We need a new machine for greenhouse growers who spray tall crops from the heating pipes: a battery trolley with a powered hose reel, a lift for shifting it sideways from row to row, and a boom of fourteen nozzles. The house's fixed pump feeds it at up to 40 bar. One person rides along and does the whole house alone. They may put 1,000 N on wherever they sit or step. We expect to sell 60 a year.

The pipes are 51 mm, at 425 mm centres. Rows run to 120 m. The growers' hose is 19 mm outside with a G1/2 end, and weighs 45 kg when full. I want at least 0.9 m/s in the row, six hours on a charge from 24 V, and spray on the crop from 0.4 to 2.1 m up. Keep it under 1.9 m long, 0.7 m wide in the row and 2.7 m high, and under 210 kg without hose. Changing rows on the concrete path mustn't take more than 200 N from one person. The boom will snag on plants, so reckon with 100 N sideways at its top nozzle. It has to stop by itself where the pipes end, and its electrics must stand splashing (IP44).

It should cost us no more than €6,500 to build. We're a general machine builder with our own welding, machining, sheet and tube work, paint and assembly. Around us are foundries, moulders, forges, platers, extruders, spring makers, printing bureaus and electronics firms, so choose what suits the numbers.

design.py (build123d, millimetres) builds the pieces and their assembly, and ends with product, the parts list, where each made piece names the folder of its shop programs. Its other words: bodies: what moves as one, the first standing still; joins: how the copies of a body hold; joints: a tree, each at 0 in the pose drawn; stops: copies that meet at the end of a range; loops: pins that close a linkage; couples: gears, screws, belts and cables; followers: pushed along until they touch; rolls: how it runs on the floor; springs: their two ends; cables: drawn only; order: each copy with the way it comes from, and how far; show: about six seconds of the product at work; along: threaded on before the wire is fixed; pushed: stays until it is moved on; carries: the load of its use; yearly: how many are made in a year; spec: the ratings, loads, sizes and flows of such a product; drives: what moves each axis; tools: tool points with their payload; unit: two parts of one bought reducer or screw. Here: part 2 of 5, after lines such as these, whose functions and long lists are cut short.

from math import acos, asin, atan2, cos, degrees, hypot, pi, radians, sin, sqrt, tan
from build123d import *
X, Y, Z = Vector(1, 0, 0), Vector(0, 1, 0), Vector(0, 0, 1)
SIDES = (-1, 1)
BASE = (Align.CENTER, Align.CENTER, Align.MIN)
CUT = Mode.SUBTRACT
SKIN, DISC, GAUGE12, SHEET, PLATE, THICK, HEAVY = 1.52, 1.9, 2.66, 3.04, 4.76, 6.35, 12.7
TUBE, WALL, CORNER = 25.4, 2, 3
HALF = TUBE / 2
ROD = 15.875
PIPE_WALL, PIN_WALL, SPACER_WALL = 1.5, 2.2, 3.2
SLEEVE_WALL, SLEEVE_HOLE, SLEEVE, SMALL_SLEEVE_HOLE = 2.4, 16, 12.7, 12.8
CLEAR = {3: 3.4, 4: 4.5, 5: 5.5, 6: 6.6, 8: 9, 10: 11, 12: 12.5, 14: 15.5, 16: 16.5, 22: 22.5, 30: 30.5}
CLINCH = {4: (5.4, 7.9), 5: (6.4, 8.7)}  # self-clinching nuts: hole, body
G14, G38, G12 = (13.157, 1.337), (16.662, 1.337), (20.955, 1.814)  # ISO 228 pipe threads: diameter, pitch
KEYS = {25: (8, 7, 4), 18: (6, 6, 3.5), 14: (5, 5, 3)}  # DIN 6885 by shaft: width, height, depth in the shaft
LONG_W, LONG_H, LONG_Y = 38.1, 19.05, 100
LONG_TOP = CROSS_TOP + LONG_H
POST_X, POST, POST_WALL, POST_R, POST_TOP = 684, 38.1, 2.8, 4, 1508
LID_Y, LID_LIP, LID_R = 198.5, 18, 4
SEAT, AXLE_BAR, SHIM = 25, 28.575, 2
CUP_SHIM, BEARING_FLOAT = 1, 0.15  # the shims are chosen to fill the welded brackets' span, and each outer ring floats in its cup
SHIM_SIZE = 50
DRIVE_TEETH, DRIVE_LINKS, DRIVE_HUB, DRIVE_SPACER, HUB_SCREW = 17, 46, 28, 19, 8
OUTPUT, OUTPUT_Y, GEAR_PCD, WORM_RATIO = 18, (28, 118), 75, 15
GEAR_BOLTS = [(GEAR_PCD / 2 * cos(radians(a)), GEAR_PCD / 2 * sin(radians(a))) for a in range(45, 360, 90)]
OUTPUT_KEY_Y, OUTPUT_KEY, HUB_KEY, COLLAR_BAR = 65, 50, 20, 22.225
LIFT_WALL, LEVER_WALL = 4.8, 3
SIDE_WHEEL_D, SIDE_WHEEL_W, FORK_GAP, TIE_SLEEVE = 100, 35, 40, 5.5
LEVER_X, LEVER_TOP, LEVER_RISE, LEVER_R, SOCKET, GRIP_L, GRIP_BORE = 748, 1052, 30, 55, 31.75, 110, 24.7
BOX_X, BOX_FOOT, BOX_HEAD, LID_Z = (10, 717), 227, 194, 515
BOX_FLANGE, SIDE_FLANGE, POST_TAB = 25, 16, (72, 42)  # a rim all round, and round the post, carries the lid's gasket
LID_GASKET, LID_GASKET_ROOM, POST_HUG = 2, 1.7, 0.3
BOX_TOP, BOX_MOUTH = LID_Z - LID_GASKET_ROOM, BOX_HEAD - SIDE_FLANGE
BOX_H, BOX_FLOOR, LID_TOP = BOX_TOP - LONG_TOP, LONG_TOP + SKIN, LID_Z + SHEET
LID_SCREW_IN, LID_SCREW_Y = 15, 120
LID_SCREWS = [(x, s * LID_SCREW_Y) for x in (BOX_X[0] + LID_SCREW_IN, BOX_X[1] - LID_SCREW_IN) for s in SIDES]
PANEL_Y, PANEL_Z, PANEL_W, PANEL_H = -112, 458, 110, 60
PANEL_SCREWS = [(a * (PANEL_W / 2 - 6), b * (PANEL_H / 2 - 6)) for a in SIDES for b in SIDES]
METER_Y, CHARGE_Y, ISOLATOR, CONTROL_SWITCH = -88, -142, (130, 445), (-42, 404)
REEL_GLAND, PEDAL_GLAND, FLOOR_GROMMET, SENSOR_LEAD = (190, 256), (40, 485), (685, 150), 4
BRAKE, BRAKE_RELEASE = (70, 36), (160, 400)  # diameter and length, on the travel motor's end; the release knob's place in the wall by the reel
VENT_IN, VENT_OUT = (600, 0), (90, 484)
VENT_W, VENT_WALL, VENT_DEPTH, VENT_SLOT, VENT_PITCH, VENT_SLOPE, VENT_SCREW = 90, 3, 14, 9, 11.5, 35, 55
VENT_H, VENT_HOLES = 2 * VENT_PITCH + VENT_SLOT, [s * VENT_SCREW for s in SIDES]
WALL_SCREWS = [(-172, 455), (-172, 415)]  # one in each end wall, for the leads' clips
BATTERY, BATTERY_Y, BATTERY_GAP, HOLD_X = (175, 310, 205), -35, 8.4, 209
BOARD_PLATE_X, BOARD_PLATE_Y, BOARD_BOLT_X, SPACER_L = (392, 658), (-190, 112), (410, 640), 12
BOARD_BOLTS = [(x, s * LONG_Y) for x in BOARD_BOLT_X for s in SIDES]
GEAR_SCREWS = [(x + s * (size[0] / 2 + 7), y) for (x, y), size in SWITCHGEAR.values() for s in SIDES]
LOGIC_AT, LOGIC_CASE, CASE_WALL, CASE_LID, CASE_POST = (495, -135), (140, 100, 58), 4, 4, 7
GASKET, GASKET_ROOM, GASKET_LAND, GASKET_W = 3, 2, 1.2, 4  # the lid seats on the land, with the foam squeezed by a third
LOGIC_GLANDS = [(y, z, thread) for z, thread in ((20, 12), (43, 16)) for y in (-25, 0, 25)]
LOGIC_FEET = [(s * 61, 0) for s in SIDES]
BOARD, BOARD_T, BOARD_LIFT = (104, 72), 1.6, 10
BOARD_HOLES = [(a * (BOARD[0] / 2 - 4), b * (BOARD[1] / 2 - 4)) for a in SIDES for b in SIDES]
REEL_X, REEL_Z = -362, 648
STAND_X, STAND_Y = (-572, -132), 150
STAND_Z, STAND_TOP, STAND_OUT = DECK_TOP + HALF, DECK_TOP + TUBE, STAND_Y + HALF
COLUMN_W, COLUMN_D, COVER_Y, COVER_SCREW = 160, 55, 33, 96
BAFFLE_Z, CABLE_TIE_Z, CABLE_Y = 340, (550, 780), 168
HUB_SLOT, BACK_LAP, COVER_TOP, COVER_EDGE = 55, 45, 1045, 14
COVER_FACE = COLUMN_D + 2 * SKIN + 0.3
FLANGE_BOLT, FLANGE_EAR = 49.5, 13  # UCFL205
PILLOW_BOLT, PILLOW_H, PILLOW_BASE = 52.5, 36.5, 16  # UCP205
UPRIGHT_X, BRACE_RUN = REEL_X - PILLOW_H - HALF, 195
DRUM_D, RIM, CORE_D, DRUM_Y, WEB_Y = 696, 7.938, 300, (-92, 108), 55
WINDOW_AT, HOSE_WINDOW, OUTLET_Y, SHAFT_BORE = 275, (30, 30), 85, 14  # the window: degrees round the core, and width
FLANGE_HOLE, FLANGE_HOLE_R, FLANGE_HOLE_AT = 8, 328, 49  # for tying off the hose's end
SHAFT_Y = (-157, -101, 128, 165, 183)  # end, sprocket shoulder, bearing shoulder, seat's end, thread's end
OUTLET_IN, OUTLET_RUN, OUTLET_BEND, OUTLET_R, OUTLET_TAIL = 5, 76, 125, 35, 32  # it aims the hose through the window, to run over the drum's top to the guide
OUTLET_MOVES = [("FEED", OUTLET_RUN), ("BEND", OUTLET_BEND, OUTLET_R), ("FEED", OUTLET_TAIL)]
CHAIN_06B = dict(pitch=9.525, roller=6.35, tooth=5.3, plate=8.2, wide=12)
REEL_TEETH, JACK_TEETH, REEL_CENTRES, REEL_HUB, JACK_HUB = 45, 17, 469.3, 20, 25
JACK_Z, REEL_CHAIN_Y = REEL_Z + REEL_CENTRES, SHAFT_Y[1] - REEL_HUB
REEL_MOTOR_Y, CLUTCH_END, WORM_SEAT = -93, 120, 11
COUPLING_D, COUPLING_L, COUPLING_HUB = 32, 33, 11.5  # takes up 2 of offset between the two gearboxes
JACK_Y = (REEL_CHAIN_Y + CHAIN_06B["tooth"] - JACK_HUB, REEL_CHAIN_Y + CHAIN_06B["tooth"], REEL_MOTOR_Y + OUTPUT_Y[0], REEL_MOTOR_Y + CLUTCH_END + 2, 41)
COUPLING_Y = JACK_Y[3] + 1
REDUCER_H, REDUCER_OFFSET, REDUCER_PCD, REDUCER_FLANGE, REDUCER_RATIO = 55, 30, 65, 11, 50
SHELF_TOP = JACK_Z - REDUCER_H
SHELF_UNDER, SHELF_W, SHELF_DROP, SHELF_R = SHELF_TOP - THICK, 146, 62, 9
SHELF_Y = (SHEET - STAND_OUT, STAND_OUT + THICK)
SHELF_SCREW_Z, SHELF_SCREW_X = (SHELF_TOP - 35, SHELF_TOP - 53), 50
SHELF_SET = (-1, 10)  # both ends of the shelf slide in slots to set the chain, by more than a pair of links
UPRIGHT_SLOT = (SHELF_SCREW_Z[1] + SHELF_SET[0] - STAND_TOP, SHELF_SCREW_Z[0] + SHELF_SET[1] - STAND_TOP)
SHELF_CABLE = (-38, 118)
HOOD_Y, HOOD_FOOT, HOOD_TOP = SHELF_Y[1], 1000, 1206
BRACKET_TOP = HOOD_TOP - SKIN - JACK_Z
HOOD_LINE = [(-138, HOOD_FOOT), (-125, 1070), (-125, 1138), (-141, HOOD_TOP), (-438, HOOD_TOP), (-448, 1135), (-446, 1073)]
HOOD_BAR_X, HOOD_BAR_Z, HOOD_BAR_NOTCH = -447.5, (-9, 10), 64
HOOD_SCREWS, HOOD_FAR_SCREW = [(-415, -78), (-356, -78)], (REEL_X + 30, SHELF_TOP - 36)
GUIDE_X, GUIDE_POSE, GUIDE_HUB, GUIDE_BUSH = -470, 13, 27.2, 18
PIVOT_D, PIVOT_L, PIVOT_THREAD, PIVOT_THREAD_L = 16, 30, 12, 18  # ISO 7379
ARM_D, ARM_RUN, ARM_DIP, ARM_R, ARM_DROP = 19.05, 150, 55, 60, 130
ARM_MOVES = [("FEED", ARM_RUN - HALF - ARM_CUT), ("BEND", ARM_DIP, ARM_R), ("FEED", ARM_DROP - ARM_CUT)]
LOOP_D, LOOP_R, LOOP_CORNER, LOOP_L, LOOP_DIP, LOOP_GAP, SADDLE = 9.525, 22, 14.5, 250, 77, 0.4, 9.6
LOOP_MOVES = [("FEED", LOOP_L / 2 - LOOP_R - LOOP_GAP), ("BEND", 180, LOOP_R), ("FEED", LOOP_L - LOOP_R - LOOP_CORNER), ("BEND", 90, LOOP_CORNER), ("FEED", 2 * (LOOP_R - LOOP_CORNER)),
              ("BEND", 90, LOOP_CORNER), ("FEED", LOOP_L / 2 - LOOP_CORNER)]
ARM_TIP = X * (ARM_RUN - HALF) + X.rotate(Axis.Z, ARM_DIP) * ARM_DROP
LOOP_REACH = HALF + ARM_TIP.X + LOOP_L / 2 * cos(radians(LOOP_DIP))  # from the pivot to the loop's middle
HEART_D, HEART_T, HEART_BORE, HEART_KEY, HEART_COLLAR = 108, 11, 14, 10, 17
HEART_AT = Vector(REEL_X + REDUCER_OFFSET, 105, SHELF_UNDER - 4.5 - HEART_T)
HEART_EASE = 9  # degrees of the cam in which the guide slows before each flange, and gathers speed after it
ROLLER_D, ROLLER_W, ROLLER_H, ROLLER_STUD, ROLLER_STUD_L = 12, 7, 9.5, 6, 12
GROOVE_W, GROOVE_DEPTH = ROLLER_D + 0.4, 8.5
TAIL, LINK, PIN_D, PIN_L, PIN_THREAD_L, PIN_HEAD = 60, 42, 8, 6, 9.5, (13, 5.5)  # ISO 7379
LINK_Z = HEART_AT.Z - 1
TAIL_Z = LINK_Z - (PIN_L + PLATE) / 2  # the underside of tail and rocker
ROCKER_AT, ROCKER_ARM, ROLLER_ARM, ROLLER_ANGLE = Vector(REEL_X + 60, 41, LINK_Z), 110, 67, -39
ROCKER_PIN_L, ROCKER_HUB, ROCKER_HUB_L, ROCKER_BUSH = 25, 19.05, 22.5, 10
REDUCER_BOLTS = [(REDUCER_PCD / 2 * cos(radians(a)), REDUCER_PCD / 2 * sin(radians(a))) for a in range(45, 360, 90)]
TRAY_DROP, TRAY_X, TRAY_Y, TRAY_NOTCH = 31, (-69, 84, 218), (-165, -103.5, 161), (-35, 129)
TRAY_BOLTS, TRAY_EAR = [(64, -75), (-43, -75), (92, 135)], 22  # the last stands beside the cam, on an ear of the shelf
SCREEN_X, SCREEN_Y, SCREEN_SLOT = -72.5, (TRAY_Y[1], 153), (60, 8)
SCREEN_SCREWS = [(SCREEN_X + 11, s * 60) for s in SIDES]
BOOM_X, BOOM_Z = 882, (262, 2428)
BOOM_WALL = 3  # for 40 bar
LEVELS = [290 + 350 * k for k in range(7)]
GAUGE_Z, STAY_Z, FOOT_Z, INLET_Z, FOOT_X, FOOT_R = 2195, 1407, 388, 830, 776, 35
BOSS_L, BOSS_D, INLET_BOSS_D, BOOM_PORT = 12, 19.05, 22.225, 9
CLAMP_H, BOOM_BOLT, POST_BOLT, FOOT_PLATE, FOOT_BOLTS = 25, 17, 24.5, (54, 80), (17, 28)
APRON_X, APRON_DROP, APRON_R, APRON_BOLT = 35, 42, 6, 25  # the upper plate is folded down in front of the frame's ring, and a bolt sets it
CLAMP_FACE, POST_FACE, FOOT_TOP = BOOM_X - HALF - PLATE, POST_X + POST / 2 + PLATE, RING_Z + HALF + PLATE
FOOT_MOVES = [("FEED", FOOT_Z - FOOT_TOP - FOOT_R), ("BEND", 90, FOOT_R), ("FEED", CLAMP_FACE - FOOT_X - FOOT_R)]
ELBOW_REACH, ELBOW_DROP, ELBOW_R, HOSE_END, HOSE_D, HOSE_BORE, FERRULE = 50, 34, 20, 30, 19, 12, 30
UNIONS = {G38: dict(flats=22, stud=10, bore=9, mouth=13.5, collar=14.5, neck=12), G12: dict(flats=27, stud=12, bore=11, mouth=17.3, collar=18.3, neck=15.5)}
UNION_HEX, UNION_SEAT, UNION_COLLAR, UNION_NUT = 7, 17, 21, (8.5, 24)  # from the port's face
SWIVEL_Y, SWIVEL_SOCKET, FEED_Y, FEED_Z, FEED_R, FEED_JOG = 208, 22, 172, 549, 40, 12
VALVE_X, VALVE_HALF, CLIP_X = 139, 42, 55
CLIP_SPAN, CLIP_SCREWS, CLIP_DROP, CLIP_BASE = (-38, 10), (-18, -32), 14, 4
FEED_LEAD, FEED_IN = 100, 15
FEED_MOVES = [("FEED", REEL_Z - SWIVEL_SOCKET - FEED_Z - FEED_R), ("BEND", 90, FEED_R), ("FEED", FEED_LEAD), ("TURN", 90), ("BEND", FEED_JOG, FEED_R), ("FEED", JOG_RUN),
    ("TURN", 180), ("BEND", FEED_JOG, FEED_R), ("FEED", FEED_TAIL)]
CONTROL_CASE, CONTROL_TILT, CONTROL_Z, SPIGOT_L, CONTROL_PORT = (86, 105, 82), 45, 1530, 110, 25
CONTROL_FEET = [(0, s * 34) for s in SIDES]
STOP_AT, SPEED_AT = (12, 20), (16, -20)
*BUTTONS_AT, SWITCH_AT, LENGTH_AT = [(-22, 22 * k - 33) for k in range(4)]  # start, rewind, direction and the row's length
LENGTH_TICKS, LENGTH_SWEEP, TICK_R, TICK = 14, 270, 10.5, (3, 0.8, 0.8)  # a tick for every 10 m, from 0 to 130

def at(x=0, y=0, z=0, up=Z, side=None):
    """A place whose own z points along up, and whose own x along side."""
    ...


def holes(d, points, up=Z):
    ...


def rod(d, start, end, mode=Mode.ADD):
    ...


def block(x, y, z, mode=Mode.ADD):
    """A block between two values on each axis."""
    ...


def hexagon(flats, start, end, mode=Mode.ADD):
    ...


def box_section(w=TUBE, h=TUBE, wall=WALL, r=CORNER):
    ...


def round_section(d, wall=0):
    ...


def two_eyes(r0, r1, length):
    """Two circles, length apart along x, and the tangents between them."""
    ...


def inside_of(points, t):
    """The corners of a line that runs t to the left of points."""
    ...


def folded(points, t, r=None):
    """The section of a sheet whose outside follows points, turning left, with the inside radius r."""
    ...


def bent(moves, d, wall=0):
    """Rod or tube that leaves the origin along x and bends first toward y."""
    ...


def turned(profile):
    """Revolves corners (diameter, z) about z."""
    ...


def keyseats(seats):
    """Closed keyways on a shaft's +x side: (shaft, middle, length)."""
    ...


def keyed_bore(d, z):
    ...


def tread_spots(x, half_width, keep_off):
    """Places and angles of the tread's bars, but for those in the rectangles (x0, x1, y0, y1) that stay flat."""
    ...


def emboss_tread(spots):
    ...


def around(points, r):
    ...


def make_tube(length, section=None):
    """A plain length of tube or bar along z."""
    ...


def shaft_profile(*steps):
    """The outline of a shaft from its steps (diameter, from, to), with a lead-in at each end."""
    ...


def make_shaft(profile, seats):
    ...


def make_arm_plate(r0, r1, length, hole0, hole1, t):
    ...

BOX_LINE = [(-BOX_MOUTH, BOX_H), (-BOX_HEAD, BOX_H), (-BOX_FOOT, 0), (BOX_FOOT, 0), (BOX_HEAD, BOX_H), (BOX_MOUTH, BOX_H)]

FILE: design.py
def make_box_end(openings, post=None):
    """An end wall in the plane x = 0 with its top flange toward +x; openings are (y, z, diameter), and post is where the post passes the flange."""
    with BuildPart() as piece:
        extrude(Plane.XZ * folded([(BOX_FLANGE, BOX_H), (0, BOX_H), (0, BOX_H - 10)], SKIN), BOX_MOUTH - 0.2, both=True)
        with BuildSketch(Plane.YZ) as wall:
            Polygon(*inside_of(BOX_LINE, SKIN)[1:-1], align=None)
            fillet(wall.vertices().group_by(Axis.Y)[0], SKIN)
            with Locations((0, BOX_H - 2 * SKIN)):
                Rectangle(2 * BOX_FOOT, 10, align=(Align.CENTER, Align.MIN), mode=CUT)
        extrude(amount=SKIN)
        if post:
            block((BOX_FLANGE, POST_TAB[0]), (-POST_TAB[1], POST_TAB[1]), (BOX_H - SKIN, BOX_H))
            with BuildSketch(Plane.XY.offset(BOX_H)):  # passes the post and its welded nut
                with Locations((post, 0)):
                    RectangleRounded(POST + 3, POST + 3, POST_R)
                with Locations((post - POST / 2, 0)):
                    RectangleRounded(12, 15, 1)
            extrude(amount=-SKIN, mode=CUT)
        for s in SIDES:
            rod(CLINCH[5][0], (LID_SCREW_IN, s * LID_SCREW_Y, BOX_H - SKIN), (LID_SCREW_IN, s * LID_SCREW_Y, BOX_H), CUT)
        for y, z, d in openings:
            holes(d, [(0, y, z - LONG_TOP)], X)
    return piece.part


def make_box_front():
    y, z = VENT_OUT
    with BuildPart() as piece:
        add(make_box_end([(*REEL_GLAND, CLEAR[16]), (*BRAKE_RELEASE, CLEAR[12]), (*WALL_SCREWS[0], CLINCH[5][0]), *((y + dy, z, CLINCH[4][0]) for dy in VENT_HOLES)]))
        with BuildSketch(Plane.YZ):
            with Locations((y, z - LONG_TOP)):
                RectangleRounded(VENT_W, VENT_H, 2)
        extrude(amount=SKIN, mode=CUT)
    return piece.part


END_HOLES = [(METER_Y, PANEL_Z), (CHARGE_Y, PANEL_Z), ISOLATOR, CONTROL_SWITCH]


def make_box_back():
    openings = [*((y, z, CLEAR[22]) for y, z in END_HOLES), (*PEDAL_GLAND, CLEAR[12]), (*WALL_SCREWS[1], CLINCH[5][0]),
                *((PANEL_Y + y, PANEL_Z + z, CLINCH[4][0]) for y, z in PANEL_SCREWS)]
    return make_box_end([(-y, z, d) for y, z, d in openings], BOX_X[1] - POST_X)


def make_meter_panel():
    with BuildPart() as piece:
        with BuildSketch():
            RectangleRounded(PANEL_W, PANEL_H, 4)
        extrude(amount=SKIN)
        holes(CLEAR[22], [(y - PANEL_Y, 0) for y in (METER_Y, CHARGE_Y)])
        holes(CLEAR[4], PANEL_SCREWS)
    return piece.part


def make_lid_gasket():
    """One half, at its free thickness; the two butt at the box's ends, and between them they hug the post."""
    length, half = BOX_X[1] - BOX_X[0], (Align.CENTER, Align.MIN)
    with BuildPart() as piece:
        with BuildSketch():
            with Locations((sum(BOX_X) / 2, 0)):
                Rectangle(length - 4 * SKIN, BOX_HEAD - 2 * SKIN, align=half)
                Rectangle(length - 2 * BOX_FLANGE, BOX_MOUTH, align=half, mode=CUT)
            with Locations((BOX_X[1] - POST_TAB[0], 0)):
                Rectangle(POST_TAB[0] - BOX_FLANGE, POST_TAB[1], align=(Align.MIN, Align.MIN))
            with Locations((POST_X, 0)):
                RectangleRounded(POST - 2 * POST_HUG, POST - 2 * POST_HUG, POST_R - POST_HUG, mode=CUT)
        extrude(amount=LID_GASKET)
        holes(CLEAR[5], LID_SCREWS[1::2])
    return piece.part


LID_NOTCH = (POST_X - 27, 27)
CLIP_HOLES = [(CLIP_X, FEED_Y + y) for y in CLIP_SCREWS]
LID_TREAD = tread_spots(BOX_X, LID_Y - LID_R, [*around(LID_SCREWS, 5), (CLIP_X - 10, CLIP_X + 10, FEED_Y + CLIP_SPAN[0] - 1, LID_Y),
    (LID_NOTCH[0] - 3, BOX_X[1], -LID_NOTCH[1] - 3, LID_NOTCH[1] + 3)])


def make_box_lid():
    """With four screws out and the feed pipe swung up on its swivel, it lifts clear of the walls and swings out round the post."""
    edge, hem = LID_Y + SHEET, SHEET - LID_LIP
    with BuildPart() as piece:
        extrude(Plane.YZ.offset(BOX_X[0]) * folded([(edge, hem), (edge, SHEET), (-edge, SHEET), (-edge, hem)], SHEET, LID_R), BOX_X[1] - BOX_X[0])
        block((LID_NOTCH[0], BOX_X[1]), (-LID_NOTCH[1], LID_NOTCH[1]), (0, SHEET), CUT)
        holes(CLEAR[5], LID_SCREWS)
        holes(CLINCH[4][0], CLIP_HOLES)
        emboss_tread(LID_TREAD)
    return piece.part


def make_lid_bearer():
    with BuildPart() as piece:
        extrude(box_section(), BOX_MOUTH - 3, both=True)
    return piece.part


def make_battery_tray():
    floor = (BATTERY[0] + BATTERY_GAP / 2, BATTERY[1] / 2)
    with BuildPart() as piece:
        for plane, (across, along) in ((Plane.XZ, floor), (Plane.YZ, floor[::-1])):
            edge = across + 2 * SKIN
            extrude(plane * folded([(-edge, 24), (-edge, 0), (edge, 0), (edge, 24)], SKIN), along - 4, both=True)
        holes(CLEAR[8], [(0, s * LONG_Y - BATTERY_Y) for s in SIDES])
    return piece.part


def make_hold_down():
    with BuildPart() as piece:
        with BuildSketch():
            RectangleRounded(50, 2 * LONG_Y + 30, 6)
        extrude(amount=PLATE)
        holes(CLEAR[8], [(0, s * LONG_Y) for s in SIDES])
    return piece.part


PLATE_TAPS = [*GEAR_SCREWS, *((LOGIC_AT[0] + x, LOGIC_AT[1] + y) for x, y in LOGIC_FEET)]


def make_electrical_plate():
    with BuildPart() as piece:
        with BuildSketch():
            with Locations((sum(BOARD_PLATE_X) / 2, sum(BOARD_PLATE_Y) / 2)):
                RectangleRounded(BOARD_PLATE_X[1] - BOARD_PLATE_X[0], BOARD_PLATE_Y[1] - BOARD_PLATE_Y[0], 6)
        extrude(amount=THICK)
        holes(CLEAR[8], BOARD_BOLTS)
        holes(4, PLATE_TAPS)
    return piece.part


def make_plate_spacer():
    return make_tube(SPACER_L, round_section(ROD, SPACER_WALL))


def case_posts(size):
    return [(a * (size[0] / 2 - CASE_POST), b * (size[1] / 2 - CASE_POST)) for a in SIDES for b in SIDES]


def open_case(size, feet):
    """A case with a screw post in each corner, and a recess in its rim for the gasket."""
    with BuildSketch() as outline:
        RectangleRounded(size[0], size[1], 4)
    shell = extrude(outline.sketch, size[2])
    chamfer(shell.edges().group_by(Axis.Z)[0], 1.8)
    with BuildSketch(Plane.XY.offset(CASE_WALL)) as room:
        Rectangle(size[0] - 2 * CASE_WALL, size[1] - 2 * CASE_WALL)
        with Locations(*case_posts(size)):
            Circle(4.5, mode=CUT)
    extrude(room.sketch, size[2], mode=CUT)
    with BuildSketch(Plane.XY.offset(size[2])) as recess:
        RectangleRounded(size[0] - 2 * GASKET_LAND, size[1] - 2 * GASKET_LAND, 4 - GASKET_LAND)
    extrude(recess.sketch, -GASKET_ROOM, mode=CUT)
    for x, y in case_posts(size):
        rod(2.3, (x, y, size[2] - 12), (x, y, size[2]), CUT)
    holes(CLEAR[4], feet)


def make_case_lid(size, openings=()):
    with BuildPart() as piece:
        with BuildSketch():
            RectangleRounded(size[0], size[1], 4)
        extrude(amount=CASE_LID)
        chamfer(piece.edges().group_by(Axis.Z)[-1], 1)
        holes(CLEAR[3], case_posts(size))
        for spot, d in openings:
            holes(d, [spot])
    return piece.part


def make_gasket(size):
    """At its free thickness; it also rings the screws."""
    outside = [length - 2 * GASKET_LAND - 0.2 for length in size[:2]]
    with BuildPart() as piece:
        with BuildSketch():
            RectangleRounded(*outside, 3)
            Rectangle(*(length - 2 * GASKET_W for length in outside), mode=CUT)
            with Locations(*case_posts(size)):
                Circle(5.2)
        extrude(amount=GASKET)
        holes(CLEAR[3], case_posts(size))
    return piece.part


def make_logic_gasket():
    return make_gasket(LOGIC_CASE)


def make_logic_case():
    with BuildPart() as piece:
        open_case(LOGIC_CASE, LOGIC_FEET)
        for x, y in BOARD_HOLES:
            rod(7, (x, y, CASE_WALL), (x, y, BOARD_LIFT))
            rod(2.3, (x, y, 1.5), (x, y, BOARD_LIFT), CUT)
        for y, z, thread in LOGIC_GLANDS:
            rod(CLEAR[thread], (LOGIC_CASE[0] / 2 - CASE_WALL, y, z), (LOGIC_CASE[0] / 2, y, z), CUT)
    return piece.part


def make_logic_lid():
    return make_case_lid(LOGIC_CASE)


def make_logic_board():
    with BuildPart() as piece:
        with BuildSketch():
            Rectangle(*BOARD)
        extrude(amount=BOARD_T)
        holes(3.2, BOARD_HOLES)
    return piece.part


# ======== Control box
def make_control_case():
    with BuildPart() as piece:
        open_case(CONTROL_CASE, CONTROL_FEET)
        holes(CLEAR[16], [(0, 0)])  # for the gland that the lead hangs by, over the post
    return piece.part


def make_control_gasket():
    return make_gasket(CONTROL_CASE)


def make_control_lid():
    with BuildPart() as piece:
        add(make_case_lid(CONTROL_CASE, [(STOP_AT, CLEAR[22]), (SPEED_AT, CLEAR[22]), *((spot, CLEAR[12]) for spot in (SWITCH_AT, *BUTTONS_AT, LENGTH_AT))]))
        with Locations((*LENGTH_AT, CASE_LID)):
            with PolarLocations(TICK_R, LENGTH_TICKS, -LENGTH_SWEEP / 2, LENGTH_SWEEP, endpoint=True):
                Box(*TICK, mode=CUT)
    return piece.part


def make_control_bracket():
    edge = CONTROL_CASE[0] / 2
    with BuildPart() as piece:
        extrude(Plane.XZ * folded([(-edge, -GAUGE12), (edge + GAUGE12 + 0.3, -GAUGE12), (edge + GAUGE12 + 0.3, CONTROL_CASE[2] + CASE_LID)], GAUGE12), CONTROL_CASE[1] / 2, both=True)
        holes(CONTROL_PORT, [(0, 0)])
        holes(CLINCH[4][0], CONTROL_FEET)
    return piece.part


def make_control_spigot():
    with BuildPart() as piece:
        extrude(Plane.XY.offset(-SPIGOT_L) * box_section(SOCKET, SOCKET), SPIGOT_L + SOCKET)
        split(bisect_by=Plane(Rot(Y=-CONTROL_TILT)), keep=Keep.BOTTOM)
    return piece.part


# ======== Reel stand
def make_stand_rail():
    return make_tube(STAND_X[1] - STAND_X[0] - 2 * TUBE)


def make_stand_tie():
    with BuildPart() as piece:
        extrude(box_section(), STAND_OUT, both=True)
        holes(SLEEVE_HOLE, [(0, 0, s * LONG_Y) for s in SIDES], Y)
    return piece.part


def make_column():
    """A channel round the reel's chain; its origin is on the web's outside, at the reel's axis."""
    edge = COLUMN_W / 2
    with BuildPart() as piece:
        extrude(Plane.XY.offset(STAND_TOP - REEL_Z) * folded([(-edge, COLUMN_D), (-edge, 0), (edge, 0), (edge, COLUMN_D)], SHEET), SHELF_TOP - STAND_TOP)
        holes(20, [(0, 0, 0)], Y)
        holes(CLEAR[14], [(0, 0, s * FLANGE_BOLT) for s in SIDES], Y)
        with BuildSketch(Plane.XZ):  # slots that set the chain
            with Locations(*[(s * SHELF_SCREW_X, SHELF_SCREW_Z[0] + sum(SHELF_SET) / 2 - REEL_Z) for s in SIDES]):
                SlotCenterToCenter(SHELF_SET[1] - SHELF_SET[0], CLEAR[6], rotation=90)
        extrude(amount=-SHEET, mode=CUT)
        with BuildSketch(Plane.YZ.offset(edge)):  # window to the bearing's nuts and the chain
            with Locations((COVER_Y, 0)):
                SlotOverall(150, 24, rotation=90)
        extrude(amount=-SHEET, mode=CUT)
        for s in SIDES:
            rod(CLINCH[5][0], (edge - SHEET, COVER_Y, s * COVER_SCREW), (edge, COVER_Y, s * COVER_SCREW), CUT)
    return piece.part


def make_column_baffle():
    """Keeps hands from the chain from below; its cut corners drain."""
    with BuildPart() as piece:
        with BuildSketch() as outline:
            Rectangle(COLUMN_W - 2 * SHEET - 0.4, COLUMN_D - SHEET, align=(Align.CENTER, Align.MIN))
            chamfer(outline.vertices().group_by(Axis.Y)[0], 6)
        extrude(amount=SHEET)
    return piece.part


def make_column_back():
    """Its origin is on the reel's axis; the sprocket's hub comes down into its slot."""
    with BuildPart() as piece:
        with BuildSketch():
            with Locations((0, BACK_LAP)):
                Rectangle(COLUMN_W - SHEET, REEL_Z + BACK_LAP - BAFFLE_Z, align=(Align.CENTER, Align.MAX))
                SlotCenterToCenter(2 * BACK_LAP, HUB_SLOT, rotation=90, mode=CUT)
        extrude(amount=SKIN)
    return piece.part


def make_column_cover():
    """An angle with the column's origin: one leg shuts the window, the other slides in before the drum, astride the sprocket's hub."""
    edge, foot = COLUMN_W / 2, -COVER_SCREW - 11
    with BuildPart() as piece:
        extrude(Plane.XY.offset(foot) * folded([(edge + SKIN, COVER_EDGE), (edge + SKIN, COVER_FACE), (-edge, COVER_FACE)], SKIN), COVER_TOP - REEL_Z - foot)
        with BuildSketch(Plane.XZ):
            with Locations((-edge, 0)):
                SlotCenterToCenter(COLUMN_W, HUB_SLOT)
        extrude(amount=-COVER_FACE, mode=CUT)
        holes(CLEAR[5], [(0, COVER_Y, s * COVER_SCREW) for s in SIDES], X)
    return piece.part


UPRIGHT_SLOTS = [(-1, CLEAR[12]), (1, CLEAR[6])]  # side and width: the shelf's screws go in through the inner wall and bear on the outer one


def make_upright():
    with BuildPart() as piece:
        extrude(box_section(), SHELF_UNDER - SHELF_R - STAND_TOP)
        holes(SLEEVE_HOLE, [(0, 0, REEL_Z + s * PILLOW_BOLT - STAND_TOP) for s in SIDES], X)
        for s, width in UPRIGHT_SLOTS:
            with BuildSketch(at(z=sum(UPRIGHT_SLOT) / 2, up=Y * s, side=Z)):
                SlotCenterToCenter(UPRIGHT_SLOT[1] - UPRIGHT_SLOT[0], width)
            extrude(amount=HALF, mode=CUT)
    return piece.part


BRACE_L = hypot(BRACE_RUN, BRACE_RUN)


def make_brace():
    with BuildPart() as piece:
        extrude(box_section(), BRACE_L / 2 + TUBE, both=True)
        for s in SIDES:
            split(bisect_by=Plane((0, 0, s * BRACE_L / 2), z_dir=(-1, 0, s)), keep=Keep.BOTTOM)
    return piece.part


SHELF_TAPS = [  # in its ends: x, z, side, thread
    *((s * SHELF_SCREW_X, SHELF_SCREW_Z[0], -1, 6) for s in SIDES),
    *((UPRIGHT_X - REEL_X, z, 1, 6) for z in SHELF_SCREW_Z),
    (HOOD_FAR_SCREW[0] - REEL_X, HOOD_FAR_SCREW[1], 1, 5),
]
SHELF_TOP_TAPS = [((GUIDE_X - REEL_X, 0), PIVOT_THREAD), ((ROCKER_AT.X - REEL_X, ROCKER_AT.Y), 6), *((spot, 6) for spot in TRAY_BOLTS + SCREEN_SCREWS)]


def make_shelf():
    """Bridges column and upright under the hood; its origin is on its top, over the reel's axis"""
    (near, far), tongue = SHELF_Y, GUIDE_X - REEL_X
    with BuildPart() as piece:
        extrude(Plane.YZ * folded([(far, -SHELF_DROP), (far, 0), (near, 0), (near, -SHELF_DROP)], THICK, SHELF_R), SHELF_W / 2, both=True)
        with BuildSketch():
            with Locations((tongue, 0)):
                add(two_eyes(20, 40, 60))
            with Locations((SHELF_W / 2, TRAY_BOLTS[2][1])):
                SlotCenterToCenter(2 * TRAY_BOLTS[2][0] - SHELF_W, TRAY_EAR)
        extrude(amount=-THICK)
        with BuildSketch():
            with Locations((0, REEL_CHAIN_Y + CHAIN_06B["tooth"] / 2)):
                RectangleRounded(84, 22, 5)
        extrude(amount=-THICK, mode=CUT)
        for spot, d in SHELF_TOP_TAPS:
            holes(d, [spot])
        holes(HEART_COLLAR + 3, [(REDUCER_OFFSET, HEART_AT.Y)])
        holes(CLEAR[22], [SHELF_CABLE])
        holes(CLEAR[6], [(REDUCER_OFFSET + x, HEART_AT.Y + y) for x, y in REDUCER_BOLTS])
        for x, z, s, d in SHELF_TAPS:
            rod(d, (x, 0, z - SHELF_TOP), (x, s * 2 * far, z - SHELF_TOP), CUT)
    return piece.part


def make_motor_bracket():
    """Its origin is on the gearmotor's flange, at the jackshaft; its top carries the hood"""
    with BuildPart() as piece:
        extrude(Plane.YZ.offset(-66) * folded([(32, BRACKET_TOP), (-THICK, BRACKET_TOP), (-THICK, -REDUCER_H)], THICK, SHELF_R), 112)
        holes(28, [(0, 0, 0)], Y)
        holes(CLEAR[6], [(x, 0, z) for x, z in GEAR_BOLTS], Y)
        holes(6, [(x - REEL_X, y - REEL_MOTOR_Y) for x, y in HOOD_SCREWS])
    return piece.part


def make_crank_guard():
    """Closes the hood from below; it slides out toward the boom."""
    (x0, x1, x2), (y0, y1, y2), (notch_x, notch_y) = TRAY_X, TRAY_Y, TRAY_NOTCH
    with BuildPart() as piece:
        with BuildSketch():
            Polygon((x0, y1), (x1, y1), (x1, y0), (x2, y0), (x2, y2), (notch_x, y2), (notch_x, notch_y), (x0, notch_y), align=None)
        extrude(amount=-DISC)
        holes(CLEAR[6], TRAY_BOLTS)
    return piece.part


def make_guard_spacer():
    return make_tube(TRAY_DROP, round_section(SLEEVE, PIN_WALL))


def make_guide_screen():
    """Hangs under the shelf's edge; the guide's tail swings in a slot too low for a finger."""
    with BuildPart() as piece:
        extrude(Plane.XZ.offset(-SCREEN_Y[1]) * folded([(SCREEN_X + 20, 0), (SCREEN_X, 0), (SCREEN_X, -TRAY_DROP - DISC)], SKIN), SCREEN_Y[1] - SCREEN_Y[0])
        with BuildSketch(at(SCREEN_X, 0, TAIL_Z + PLATE / 2 - SHELF_UNDER, up=X)):
            RectangleRounded(*SCREEN_SLOT, 2)
        extrude(amount=SKIN, mode=CUT)
        holes(CLEAR[6], SCREEN_SCREWS)
    return piece.part


JACKSHAFT = shaft_profile((OUTPUT, *JACK_Y[:2]), (COLLAR_BAR, *JACK_Y[1:3]), (OUTPUT, *JACK_Y[2:4]), (WORM_SEAT, *JACK_Y[3:]))
JACK_KEYS = [(OUTPUT, sum(JACK_Y[:2]) / 2, HUB_KEY), (OUTPUT, REEL_MOTOR_Y + OUTPUT_KEY_Y, OUTPUT_KEY)]


def make_jackshaft():
    return make_shaft(JACKSHAFT, JACK_KEYS)


# ======== Drum
def make_disc(d, hole, flange=False):
    with BuildPart() as piece:
        with BuildSketch():
            Circle(d / 2)
            Circle(hole / 2, mode=CUT)
            if flange:
                with PolarLocations(FLANGE_HOLE_R, 1, FLANGE_HOLE_AT):
                    Circle(FLANGE_HOLE / 2, mode=CUT)
        extrude(amount=DISC)
    return piece.part


def make_near_flange():
    return make_disc(DRUM_D - 2 * RIM, AXLE_BAR + 0.2, flange=True)


def make_far_flange():
    return make_disc(DRUM_D - 2 * RIM, CORE_D - 4 * DISC, flange=True)


def make_drum_web():
    return make_disc(CORE_D - 2 * DISC - 0.4, AXLE_BAR + 0.2)


def make_drum_rim():
    with BuildPart() as piece:
        Torus((DRUM_D - RIM) / 2, RIM / 2)
    return piece.part


CORE_SEAM = 0.2  # degrees

def make_drum_core():
    with BuildPart() as piece:
        with BuildSketch(Plane.XZ):
            with Locations((CORE_D / 2, 0)):
                Rectangle(DISC, DRUM_Y[1] - DRUM_Y[0], align=(Align.MAX, Align.MIN))
        revolve(revolution_arc=360 - CORE_SEAM)
        with BuildSketch(Rot(Z=WINDOW_AT) * Location(Plane.XZ)):
            with Locations((CORE_D / 2, OUTLET_Y - DRUM_Y[0])):
                Rectangle(4 * DISC, HOSE_WINDOW[1])
        revolve(revolution_arc=HOSE_WINDOW[0], mode=CUT)
    return piece.part


RELIEF = (G12[0] - 2.6, SHAFT_Y[3] + 4)
REEL_SHAFT = shaft_profile((SEAT, *SHAFT_Y[:2]), (AXLE_BAR, *SHAFT_Y[1:3]), (SEAT, *SHAFT_Y[2:4]), (RELIEF[0], SHAFT_Y[3], RELIEF[1]), (G12[0], RELIEF[1], SHAFT_Y[4]))
REEL_KEY = 16
REEL_KEYS = [(SEAT, SHAFT_Y[1] - REEL_HUB / 2, REEL_KEY)]
BORE_END = OUTLET_Y - 9
BORE_TIP = BORE_END - SHAFT_BORE / 2 / tan(radians(70))


def make_reel_shaft():
    """Hollow from its G1/2 end to the outlet pipe."""
    with BuildPart() as piece:
        turned([(0, SHAFT_Y[0]), *REEL_SHAFT, (SHAFT_BORE, SHAFT_Y[4]), (SHAFT_BORE, BORE_END), (0, BORE_TIP)])
        keyseats(REEL_KEYS)
        rod(SLEEVE_HOLE, (OUTLET_IN, 0, OUTLET_Y), (AXLE_BAR, 0, OUTLET_Y), CUT)
    return piece.part


def make_outlet_pipe():
    return bent(OUTLET_MOVES, ROD, PIPE_WALL)


# ======== Hood and hose guide
HOOD_OUTLINE = [(x - REEL_X, z - HOOD_TOP) for x, z in HOOD_LINE]


def make_hood():
    with BuildPart() as piece:
        extrude(Plane.XZ * folded(HOOD_OUTLINE, SKIN), HOOD_Y, both=True)
        holes(CLEAR[6], [(x - REEL_X, y) for x, y in HOOD_SCREWS])
    return piece.part


def make_hood_near_end(screws=()):
    with BuildPart() as piece:
        with BuildSketch() as outline:
            Polygon(*HOOD_OUTLINE, (-COLUMN_W / 2 - 1, HOOD_FOOT - HOOD_TOP), align=None)
            fillet(outline.vertices().group_by(Axis.Y)[-1], 2 * SKIN)
        extrude(amount=SKIN)
        for x, z in screws:
            holes(CLEAR[6], [(x - REEL_X, z - HOOD_TOP)])
    return piece.part


def make_hood_far_end():
    return make_hood_near_end([HOOD_FAR_SCREW])


def make_hood_bar():
    """Stands on the shelf's tongue, along the hood's lower edge."""
    with BuildPart() as piece:
        block((1 - HOOD_Y, HOOD_Y - 1), HOOD_BAR_Z, (0, PLATE))
        block((-HOOD_BAR_NOTCH / 2, HOOD_BAR_NOTCH / 2), (HOOD_BAR_Z[0], 0), (0, PLATE), CUT)
    return piece.part


def make_guide_hub():
    with BuildPart() as piece:
        with BuildSketch():
            RectangleRounded(TUBE, TUBE, 1)
        extrude(amount=GUIDE_HUB / 2, both=True)
        holes(GUIDE_BUSH, [(0, 0)])
    return piece.part


def make_guide_arm():
    """The loop lies in a saddle across its end, which the weld closes."""
    with BuildPart() as piece:
        add(bent(ARM_MOVES, ARM_D, WALL))
        holes(SADDLE, [ARM_TIP])
    return piece.part


def make_guide_loop():
    return bent(LOOP_MOVES, LOOP_D)


def make_guide_tail():
    with BuildPart() as piece:
        with BuildSketch():
            Circle(10)
            Rectangle(TAIL - HALF, 20, align=(Align.MAX, Align.CENTER))
        extrude(amount=PLATE)
        holes(PIN_D + 0.3, [(0, 0)])
    return piece.part


def make_guide_link():
    return make_arm_plate(10, 10, LINK, 6, 6, THICK)


ROLLER_SEAT = X.rotate(Axis.Z, ROLLER_ANGLE) * ROLLER_ARM


def make_guide_rocker():
    """The long arm takes the link, and the short one the cam's roller."""
    with BuildPart() as piece:
        with BuildSketch() as outline:
            add(two_eyes(16, 10, ROCKER_ARM))
            add(Rot(Z=ROLLER_ANGLE) * two_eyes(16, 8, ROLLER_ARM))
            fillet(outline.vertices().sort_by_distance(ROLLER_SEAT / 2)[0], 5)
        extrude(amount=PLATE)
        holes(ROCKER_HUB + 0.2, [(0, 0)])
        holes(PIN_D + 0.3, [(ROCKER_ARM, 0)])
        holes(ROLLER_STUD, [ROLLER_SEAT])
    return piece.part


def make_rocker_hub():
    with BuildPart() as piece:
        extrude(round_section(ROCKER_HUB), ROCKER_HUB_L / 2, both=True)
        holes(ROCKER_BUSH, [(0, 0)])
    return piece.part


LAY_Y = (DRUM_Y[0] + HOSE_D / 2, DRUM_Y[1] - HOSE_D / 2)  # the hose's middle, against each flange
LAY_RATE = (LAY_Y[1] - LAY_Y[0]) / (180 - HEART_EASE)  # per degree of the cam


def lay(turn):
    """The y of the loop's middle when the cam has turned so far from the reversal at the near flange."""
    turn = min(turn % 360, -turn % 360)
    end = min(turn, 180 - turn)
    run = LAY_RATE * (end - HEART_EASE / 2 if end > HEART_EASE else end**2 / (2 * HEART_EASE))
    return LAY_Y[0] + run if turn < 90 else LAY_Y[1] - run


def linkage(y):
    """The tail's pin, the rocker's pin and the roller, with the loop's middle at y."""
    tail = Vector(GUIDE_X, 0, LINK_Z) + X.rotate(Axis.Z, -degrees(asin(y / LOOP_REACH))) * TAIL
    span = tail - ROCKER_AT
    arm = span.normalized().rotate(Axis.Z, -degrees(acos((ROCKER_ARM**2 + span.length**2 - LINK**2) / (2 * ROCKER_ARM * span.length))))
    return tail, ROCKER_AT + arm * ROCKER_ARM, ROCKER_AT + arm.rotate(Axis.Z, ROLLER_ANGLE) * ROLLER_ARM


def groove_arcs(side):
    """The arcs (start, middle, end) of the groove's outer wall (1), its middle (0) or its inner wall (-1)."""
    def middle(turn):
        roller = linkage(lay(turn))[2] - HEART_AT
        return Vector(roller.X, roller.Y).rotate(Axis.Z, -turn)

    def point(turn):
        return middle(turn) + Z.cross(middle(turn + 0.01) - middle(turn - 0.01)).normalized() * (side * GROOVE_W / 2)

    turns = sorted([0, 180, 360, *range(HEART_EASE, 360, 2 * HEART_EASE)])
    return [(point(a), point((a + b) / 2), point(b % 360)) for a, b in zip(turns, turns[1:])]


def make_guide_cam():
    """Its greased groove faces down, and holds the roller from both sides."""
    with BuildPart() as piece:
        extrude(round_section(HEART_D), HEART_T)
        with BuildSketch():
            for side, mode in ((1, Mode.ADD), (-1, CUT)):
                with BuildLine():
                    for arc in groove_arcs(side):
                        ThreePointArc(*arc)
                make_face(mode=mode)
        extrude(amount=GROOVE_DEPTH, dir=Z, mode=CUT)
        keyed_bore(HEART_BORE, (0, HEART_T))
    return piece.part


# ======== Boom and feed pipe
BOOM_PORTS = [*((z, way) for z in LEVELS for way in (X, -X)), (GAUGE_Z, -X), (INLET_Z, Y)]


def make_boom():
    with BuildPart() as piece:
        extrude(box_section(wall=BOOM_WALL), BOOM_Z[1] - BOOM_Z[0])
        with Locations(*[at(z=z - BOOM_Z[0], up=way) for z, way in BOOM_PORTS]):
            Cylinder(BOOM_PORT / 2, TUBE, align=BASE, mode=CUT)
    return piece.part


def make_boom_cap():
    with BuildPart() as piece:
        with BuildSketch():
            RectangleRounded(TUBE, TUBE, CORNER)
        extrude(amount=SHEET)
    return piece.part


def boss_outside(d):
    return [(d, 0), (d, BOSS_L - 0.5), (d - 1, BOSS_L)]


def make_boss(d, thread):
    with BuildPart() as piece:
        turned([(thread[0], 0), *boss_outside(d), (thread[0], BOSS_L)])
    return piece.part


def make_nozzle_boss():
    return make_boss(BOSS_D, G14)


def make_inlet_boss():
    return make_boss(INLET_BOSS_D, G38)


def make_clamp_plate(size, bolts):
    with BuildPart() as piece:
        with BuildSketch():
            RectangleRounded(*size, 3)
        extrude(amount=PLATE)
        holes(CLEAR[6], bolts)
    return piece.part


def make_boom_clamp():
    return make_clamp_plate((2 * BOOM_BOLT + 18, CLAMP_H), [(s * BOOM_BOLT, 0) for s in SIDES])


def make_post_clamp():
    return make_clamp_plate((2 * POST_BOLT + 18, CLAMP_H), [(s * POST_BOLT, 0) for s in SIDES])


FOOT_HOLES = [(a * FOOT_BOLTS[0], b * FOOT_BOLTS[1]) for a in SIDES for b in SIDES]


def make_foot_plate():
    return make_clamp_plate(FOOT_PLATE, FOOT_HOLES)


def make_foot_angle():
    with BuildPart() as piece:
        extrude(Plane.XZ * folded([(APRON_X, -APRON_DROP), (APRON_X, PLATE), (-FOOT_PLATE[0] / 2, PLATE)], PLATE, APRON_R), FOOT_PLATE[1] / 2, both=True)
        holes(CLEAR[6], FOOT_HOLES)
        holes(6, [(0, 0, -HALF)], X)
    return piece.part


def make_stay():
    return make_tube(CLAMP_FACE - POST_FACE, round_section(ROD))


def make_boom_foot():
    return bent(FOOT_MOVES, ROD)


def make_feed_pipe():
    return bent(FEED_MOVES, ROD, PIPE_WALL)


# ======== Bought parts
HEXES = {6: (10, 4, 7), 8: (13, 5.3, 9.2), 10: (16, 6.4, 11.4), 14: (21, 8.8, 17)}  # across flats, head, lock nut
BUTTONS = {4: (7.6, 2.2), 5: (9.5, 2.75), 6: (10.5, 3.3)}


def make_bolt(d, length):
    with BuildPart() as piece:
        hexagon(HEXES[d][0], (0, 0, 0), (0, 0, HEXES[d][1]))
        rod(d, (0, 0, 0), (0, 0, -length))
    return piece.part


def make_button_screw(d, length):
    head, height = BUTTONS[d]
    with BuildPart() as piece:
        turned([(0, -length), (d, -length), (d, 0), (head, 0), (head, 0.15 * height), (0.88 * head, 0.45 * height), (0.42 * head, height), (0, height)])
        hexagon(0.6 * d, (0, 0, height / 2), (0, 0, height), CUT)
    return piece.part


def make_cap_screw(d, length):
    head = {4: 7, 6: 10}[d]
    with BuildPart() as piece:
        turned([(0, -length), (d, -length), (d, 0), (head, 0), (head, d), (0, d)])
        hexagon(d - 1, (0, 0, d / 2), (0, 0, d), CUT)
    return piece.part


def make_tapping_screw(d, length):
    with BuildPart() as piece:
        turned([(0, -length), (0.2 * d, -length), (d, 0.8 * d - length), (d, 0), (1.9 * d, 0), (1.9 * d, 0.48 * d), (1.26 * d, 0.83 * d), (0, 0.83 * d)])
    return piece.part


def make_stud(d, length):
    with BuildPart() as piece:
        rod(d, (0, 0, 0), (0, 0, -length))
    return piece.part


def make_nut(d, flats, height):
    with BuildPart() as piece:
        hexagon(flats, (0, 0, 0), (0, 0, height))
        holes(d, [(0, 0)])
    return piece.part


def make_lock_nut(d):
    flats, _, height = HEXES[d]
    with BuildPart() as piece:
        hexagon(flats, (0, 0, 0), (0, 0, 0.74 * height))
        rod(0.9 * flats, (0, 0, 0), (0, 0, height))
        holes(d, [(0, 0)])
    return piece.part


def make_clinch_nut(d):
    hole, body = CLINCH[d]
    return make_round((d, -0.9), (hole, -0.9), (hole, 0), (body, 0), (body, 2), (d, 2))


def make_dome_nut():
    with BuildPart() as piece:
        hexagon(18, (0, 0, 0), (0, 0, 9.6))
        rod(17.1, (0, 0, 9.6), (0, 0, 15.45))
        with Locations((0, 0, 15.45)):
            Sphere(8.55, arc_size1=0, align=BASE)
        rod(PIVOT_THREAD, (0, 0, 0), (0, 0, 14.4), CUT)
    return piece.part


def make_ring(bore, d, width):
    return make_tube(width, round_section(d, (d - bore) / 2))


def make_slotted_shim():
    """It drops in from above, astride the hub bolt and the dowel."""
    with BuildPart() as piece:
        with BuildSketch():
            RectangleRounded(SHIM_SIZE, SHIM_SIZE, 5)
            with Locations((-SHIM_SIZE / 2, 0)):
                SlotCenterToCenter(SHIM_SIZE, CLEAR[10], mode=CUT)
        extrude(amount=CUP_SHIM)
    return piece.part


def make_round(*profile):
    with BuildPart() as piece:
        turned(profile)
    return piece.part


def make_shoulder_screw(d, length, thread, thread_l, head, head_h):
    with BuildPart() as piece:
        turned([(0, -length - thread_l), (thread, -length - thread_l), (thread, -length), (d, -length), (d, 0), (head, 0), (head, head_h), (0, head_h)])
        hexagon(d / 2, (0, 0, head_h / 2), (0, 0, head_h), CUT)
    return piece.part


def make_flanged_bush(pin, hole, flange, length):
    bore, seat = pin + 0.08, hole + 0.04
    return make_round((bore, 1 - length), (seat, 1 - length), (seat, 0), (flange, 0), (flange, 1), (bore, 1))


ROLLER_CHEEK = (ROLLER_H - ROLLER_W) / 2


def make_roller_stud():
    cheek, race, side = ROLLER_D - 0.4, ROLLER_STUD + 2, ROLLER_CHEEK - 0.05
    with BuildPart() as piece:
        turned([(0, -ROLLER_STUD_L), (ROLLER_STUD, -ROLLER_STUD_L), (ROLLER_STUD, 0), (cheek, 0), (cheek, side), (race, side), (race, ROLLER_H - side), (cheek, ROLLER_H - side),
                (cheek, ROLLER_H), (0, ROLLER_H)])
        hexagon(3, (0, 0, ROLLER_H - 3), (0, 0, ROLLER_H), CUT)
    return piece.part


def make_wing_screw():
    with BuildPart() as piece:
        rod(6, (0, 0, 0), (0, 0, 14))
        rod(11, (0, 0, 14), (0, 0, 22))
        with BuildSketch(Plane.XZ):
            Polygon((-4, 16), (4, 16), (15, 24), (13, 30), (3, 22), (-3, 22), (-13, 30), (-15, 24), align=None)
        extrude(amount=1.5, both=True)
    return piece.part


def make_key(d, length):
    """It lies in its seat on a shaft along z."""
    width, height, depth = KEYS[d]
    with BuildPart() as piece:
        with BuildSketch(at(d / 2 - depth, 0, 0, up=X, side=Z)):
            SlotOverall(length, width)
        extrude(amount=height)
    return piece.part


def make_plug(outline, wall, bite=0.3):
    """A hollow plug whose three thin ribs bite into the tube's wall; outline gives the tube's section, set in by a width."""
    with BuildPart() as piece:
        extrude(outline(0), 1.6)
        extrude(outline(wall + 1), -10)
        for z in (-3, -6, -9):
            extrude(Plane.XY.offset(z) * outline(wall - bite), 0.8)
        extrude(outline(wall + 2.2), -10, mode=CUT)
    return piece.part


def make_tube_plug(w=TUBE, h=TUBE, bite=0.3):
    return make_plug(lambda inset: box_section(w - 2 * inset, h - 2 * inset, 0, max(CORNER - inset, 0.5)), WALL, bite)


def make_shaft_plug():
    return make_plug(lambda inset: round_section(TUBE - 2 * inset), LIFT_WALL)


def pitch_radius(chain, teeth):
    return chain["pitch"] / 2 / sin(pi / teeth)


def make_sprocket(chain, teeth, bore, hub, length):
    """Teeth from z = 0, hub to length, keyway toward x and set screw toward y."""
    r, roller = pitch_radius(chain, teeth), chain["roller"] / 2
    with BuildPart() as piece:
        with BuildSketch():
            Circle(r + 0.6 * roller)
            with PolarLocations(r, teeth):
                Circle(roller, mode=CUT)
                Polygon((-roller / 2, -0.86 * roller), (roller, -1.5 * roller), (roller, 1.5 * roller), (-roller / 2, 0.86 * roller), align=None, mode=CUT)
        extrude(amount=chain["tooth"])
        rod(hub, (0, 0, 0), (0, 0, length))
        keyed_bore(bore, (0, length))
        rod(6, (0, 0, length - HUB_SCREW), (0, hub, length - HUB_SCREW), CUT)
    return piece.part


def make_chain(chain, teeth, centres):
    """Side plates as two bands astride the teeth, with the rollers of the free runs; the first wheel is at the origin, the second along x."""
    r0, r1 = (pitch_radius(chain, n) for n in teeth)
    half, gap, lean = chain["plate"] / 2, chain["tooth"] / 2 + 0.1, (r0 - r1) / centres
    run, normal = centres * (1 - lean**2) ** 0.5, Vector(lean, (1 - lean**2) ** 0.5)
    free = [r0 * normal + Vector(normal.Y, -lean) * (k * chain["pitch"]) for k in range(3, int(run / chain["pitch"]) - 2)]
    with BuildPart() as piece:
        band = two_eyes(r0 + half, r1 + half, centres) - two_eyes(r0 - half, r1 - half, centres)
        for z in (gap, -chain["wide"] / 2):
            extrude(Plane.XY.offset(z) * band, chain["wide"] / 2 - gap, dir=Z)
        with Locations(*[(p.X, s * p.Y, 0) for p in free for s in SIDES]):
            Cylinder(chain["roller"] / 2, 2 * gap)
    return piece.part


def make_gearmotor(brake=False):
    """Flange on z = 0, case along +z, worm on the +x side, motor toward +y."""
    with BuildPart() as piece:
        rod(100, (0, 0, 0), (0, 0, 8))
        rod(60, (0, 0, 8), (0, 0, 31))
        with BuildSketch(Plane.XY.offset(31)):
            RectangleRounded(100, 100, 14)
        extrude(amount=72)
        rod(58, (40, 56, 67), (40, -56, 67))
        rod(84, (40, 56, 67), (40, 68, 67))
        rod(80, (40, 68, 67), (40, 196, 67))
        rod(74, (40, 196, 67), (40, 212, 67))
        if brake:
            rod(BRAKE[0], (40, 212, 67), (40, 212 + BRAKE[1], 67))
        rod(30.2, (0, 0, 0), (0, 0, 103), CUT)
        for x, y in GEAR_BOLTS:
            rod(6, (x, y, 0), (x, y, 8), CUT)
    return piece.part


def make_hollow_output(end, clutch=False):
    with BuildPart() as piece:
        rod(30, (0, 0, OUTPUT_Y[0]), (0, 0, end))
        if clutch:  # the disc springs and the nut that clamp the worm wheel
            rod(50, (0, 0, 104), (0, 0, 106.5))
            hexagon(41, (0, 0, 106.5), (0, 0, 110.5))
        keyed_bore(OUTPUT, (OUTPUT_Y[0], end))
        rod(6, (0, 0, end - 6), (0, 15, end - 6), CUT)
    return piece.part


def make_reducer():
    with BuildPart() as piece:
        rod(78, (0, 0, 0), (0, 0, REDUCER_FLANGE))
        rod(48, (0, 0, REDUCER_FLANGE), (0, 0, 27))
        with BuildSketch(Plane.XY.offset(27)):
            with Locations((-7, 0)):
                RectangleRounded(90, 80, 10)
        extrude(amount=56)
        rod(20.3, (-REDUCER_OFFSET, -41, REDUCER_H), (-REDUCER_OFFSET, 35, REDUCER_H), CUT)
        rod(26.3, (-REDUCER_OFFSET, 28, REDUCER_H), (-REDUCER_OFFSET, 35, REDUCER_H), CUT)
        rod(HEART_BORE + 0.2, (0, 0, 0), (0, 0, 76), CUT)
        rod(40, (0, 0, REDUCER_H - 9.2), (0, 0, REDUCER_H + 9.2), CUT)
        for x, y in REDUCER_BOLTS:
            rod(6, (x, y, 0), (x, y, REDUCER_FLANGE), CUT)
    return piece.part


def make_reducer_worm():
    with BuildPart() as piece:
        rod(WORM_SEAT, (0, 0, COUPLING_Y + COUPLING_L - COUPLING_HUB + 0.5), (0, 0, HEART_AT.Y))
        rod(20, (0, 0, HEART_AT.Y - 40), (0, 0, HEART_AT.Y + 34.8))
        rod(26, (0, 0, HEART_AT.Y + 28.2), (0, 0, HEART_AT.Y + 34.8))
    return piece.part


COUPLING_SCREWS = (COUPLING_HUB / 2, COUPLING_L - COUPLING_HUB / 2)


def make_coupling():
    """Two hubs with a set screw each, and the sliding disc between them."""
    with BuildPart() as piece:
        rod(COUPLING_D - 2, (0, 0, 0), (0, 0, COUPLING_L))
        for z in COUPLING_SCREWS:
            ends = [(0, 0, z + s * COUPLING_HUB / 2) for s in SIDES]
            rod(COUPLING_D, *ends)
            rod(WORM_SEAT, *ends, CUT)
            rod(6, (0, 0, z), (0, COUPLING_D, z), CUT)
    return piece.part


HEART_SHOULDER = HEART_AT.Z + HEART_T - SHELF_TOP
HEART_END = HEART_SHOULDER - HEART_T + 0.2  # short of the cam's face, so that the washer clamps the cam against the collar
HEART_KEY_Z, HEART_TAP = (HEART_END + HEART_SHOULDER) / 2, 16


def make_reducer_wheel():
    with BuildPart() as piece:
        rod(HEART_BORE, (0, 0, HEART_END), (0, 0, 75))
        chamfer(piece.edges().group_by(Axis.Z)[0], 0.3)
        rod(HEART_COLLAR, (0, 0, HEART_SHOULDER), (0, 0, -0.5))
        rod(39, (0, 0, REDUCER_H - 9), (0, 0, REDUCER_H + 9))
        keyseats([(HEART_BORE, HEART_KEY_Z, HEART_KEY)])
        rod(6, (0, 0, HEART_END), (0, 0, HEART_END + HEART_TAP), CUT)
    return piece.part


def make_flange_housing():
    with BuildPart() as piece:
        for angle in (0, 180):
            extrude(Rot(Z=angle) * two_eyes(34, 15.5, FLANGE_BOLT), FLANGE_EAR)
        rod(62, (0, 0, FLANGE_EAR), (0, 0, 27))
        holes(36.2, [(0, 0)])
        holes(16, [(s * FLANGE_BOLT, 0) for s in SIDES])
    return piece.part


def make_pillow_housing():
    with BuildPart() as piece:
        block((-PILLOW_H, PILLOW_BASE - PILLOW_H), (-70, 70), (-19, 19))
        block((-PILLOW_H, 0), (-34, 34), (-12, 12))
        rod(68, (0, 0, -12), (0, 0, 12))
        holes(36.2, [(0, 0)])
        holes(13, [(0, s * PILLOW_BOLT, 0) for s in SIDES], X)
    return piece.part


INSERT_L = 34


def make_bearing_insert():
    with BuildPart() as piece:
        extrude(round_section(36, (36 - SEAT) / 2), INSERT_L)
        rod(6, (0, 0, INSERT_L - 5), (0, 18, INSERT_L - 5), CUT)
    return piece.part


def make_side_wheel():
    bore, hub, rim = SLEEVE + 0.2, FORK_GAP / 2 - 0.4, SIDE_WHEEL_W / 2
    half = [(bore, hub), (30, hub), (34, 8), (76, 8), (82, rim), (SIDE_WHEEL_D - 8, rim), (SIDE_WHEEL_D, rim - 4)]
    return make_round(*half, *[(d, -z) for d, z in half[::-1]])


def make_swivel_spindle():
    """Its z is the reel's axis, from the middle of the port."""
    mouth, floor = RELIEF[1] - SWIVEL_Y, SHAFT_Y[4] - SWIVEL_Y
    with BuildPart() as piece:
        hexagon(27, (0, 0, mouth), (0, 0, -17))
        rod(20, (0, 0, -17), (0, 0, 16))
        rod(G12[0], (0, 0, mouth), (0, 0, floor), CUT)
        rod(12, (0, 0, floor), (0, 0, 7), CUT)
        holes(11, [(0, 0, 0)], X)
    return piece.part


def make_swivel_body():
    with BuildPart() as piece:
        rod(38, (0, 0, -16.8), (0, 0, 20))
        rod(22, (0, 0, 0), (-28, 0, 0))
        hexagon(24, (-28, 0, 0), (-40, 0, 0))
        rod(20.1, (0, 0, -17), (0, 0, 16.2), CUT)
        rod(30, (0, 0, -6), (0, 0, 6), CUT)
        rod(11.5, (0, 0, 0), (-40, 0, 0), CUT)
        rod(ROD, (-SWIVEL_SOCKET, 0, 0), (-40, 0, 0), CUT)
    return piece.part


def make_hose_nipple():
    """Cutting ring for the pipe at one end, G1/2 for the hose at the other."""
    with BuildPart() as piece:
        hexagon(27, (0, 0, -FEED_IN), (0, 0, 22))
        rod(G12[0], (0, 0, 8), (0, 0, 22), CUT)
        holes(12, [(0, 0)])
        rod(ROD, (0, 0, -FEED_IN), (0, 0, 0), CUT)
    return piece.part


def make_cable_tie(span, hose):
    """Round a square tube's corners at its origin, and round a hose or cable at span along x."""
    corners = (HALF - CORNER) * 2**0.5 + CORNER
    with BuildPart() as piece:
        extrude(two_eyes(corners + 1.2, hose + 1.2, span), 2.4, both=True)
        extrude(two_eyes(corners, hose, span), 2.4, both=True, mode=CUT)
    return piece.part


def make_valve_body():
    with BuildPart() as piece:
        rod(21, (-VALVE_HALF, 0, 0), (VALVE_HALF, 0, 0))
        rod(32, (-18, 0, 0), (18, 0, 0))
        for s in SIDES:
            hexagon(26, (s * (VALVE_HALF - 16), 0, 0), (s * VALVE_HALF, 0, 0))
        rod(18, (0, 0, 0), (0, 0, 21))
        block((4, 9), (6, 10), (10, 25))
        Sphere(11.05, mode=CUT)
        rod(8.1, (0, 0, 0), (0, 0, 21), CUT)
        holes(12, [(0, 0, 0)], X)
        rod(ROD, (-VALVE_HALF, 0, 0), (FEED_IN - VALVE_HALF, 0, 0), CUT)
        rod(G12[0], (VALVE_HALF - 13, 0, 0), (VALVE_HALF, 0, 0), CUT)
    return piece.part


def make_valve_lever():
    """Ball, stem and lever; a quarter turn brings the lever's heel against the lug."""
    with BuildPart() as piece:
        Sphere(11)
        holes(12, [(0, 0, 0)], X)
        rod(8, (0, 0, 8), (0, 0, 28))
        with BuildSketch(Plane.XY.offset(21.2)):
            Circle(6)
            Polygon((0, -6), (11, -6), (11, 6), (0, 6), align=None)
        extrude(amount=3)
        with BuildSketch(Plane.XZ):
            Polygon((0, 21.2), (0, 24.2), (-12, 24.2), (-22, 36), (-72, 36), (-72, 31), (-24, 31), (-14, 21.2), align=None)
        extrude(amount=6, both=True)
    return piece.part


def on_cone(thread, d):
    """The corner (diameter, z) of a union's sealing cone at the diameter d."""
    return d, UNION_SEAT + (d - UNIONS[thread]["mouth"]) / 2 / tan(radians(30))


def make_adaptor(thread):
    """Screws in along -z; its bonded seal is drawn as part of the hexagon"""
    size = UNIONS[thread]
    with BuildPart() as piece:
        turned([(0, -size["stud"]), (thread[0], -size["stud"]), (thread[0], UNION_SEAT), on_cone(thread, size["mouth"]), on_cone(thread, 0)])
        hexagon(size["flats"], (0, 0, 0), (0, 0, UNION_HEX))
        holes(size["bore"], [(0, 0)])
    return piece.part


def make_swivel_nut(thread):
    size = UNIONS[thread]
    with BuildPart() as piece:
        hexagon(size["flats"], *((0, 0, z) for z in UNION_NUT))
        rod(thread[0], (0, 0, UNION_NUT[0]), (0, 0, UNION_COLLAR), CUT)
        holes(size["neck"] + 0.3, [(0, 0)])
    return piece.part


def union_nose(thread, end):
    """A hose fitting's cone, the collar that its nut pulls on, and its neck up to end."""
    bore, collar, neck = (UNIONS[thread][name] for name in ("bore", "collar", "neck"))
    tip = on_cone(thread, bore + 1)
    return make_round((bore, tip[1]), tip, on_cone(thread, collar), (collar, UNION_COLLAR), (neck, UNION_COLLAR), (neck, end), (bore, end))
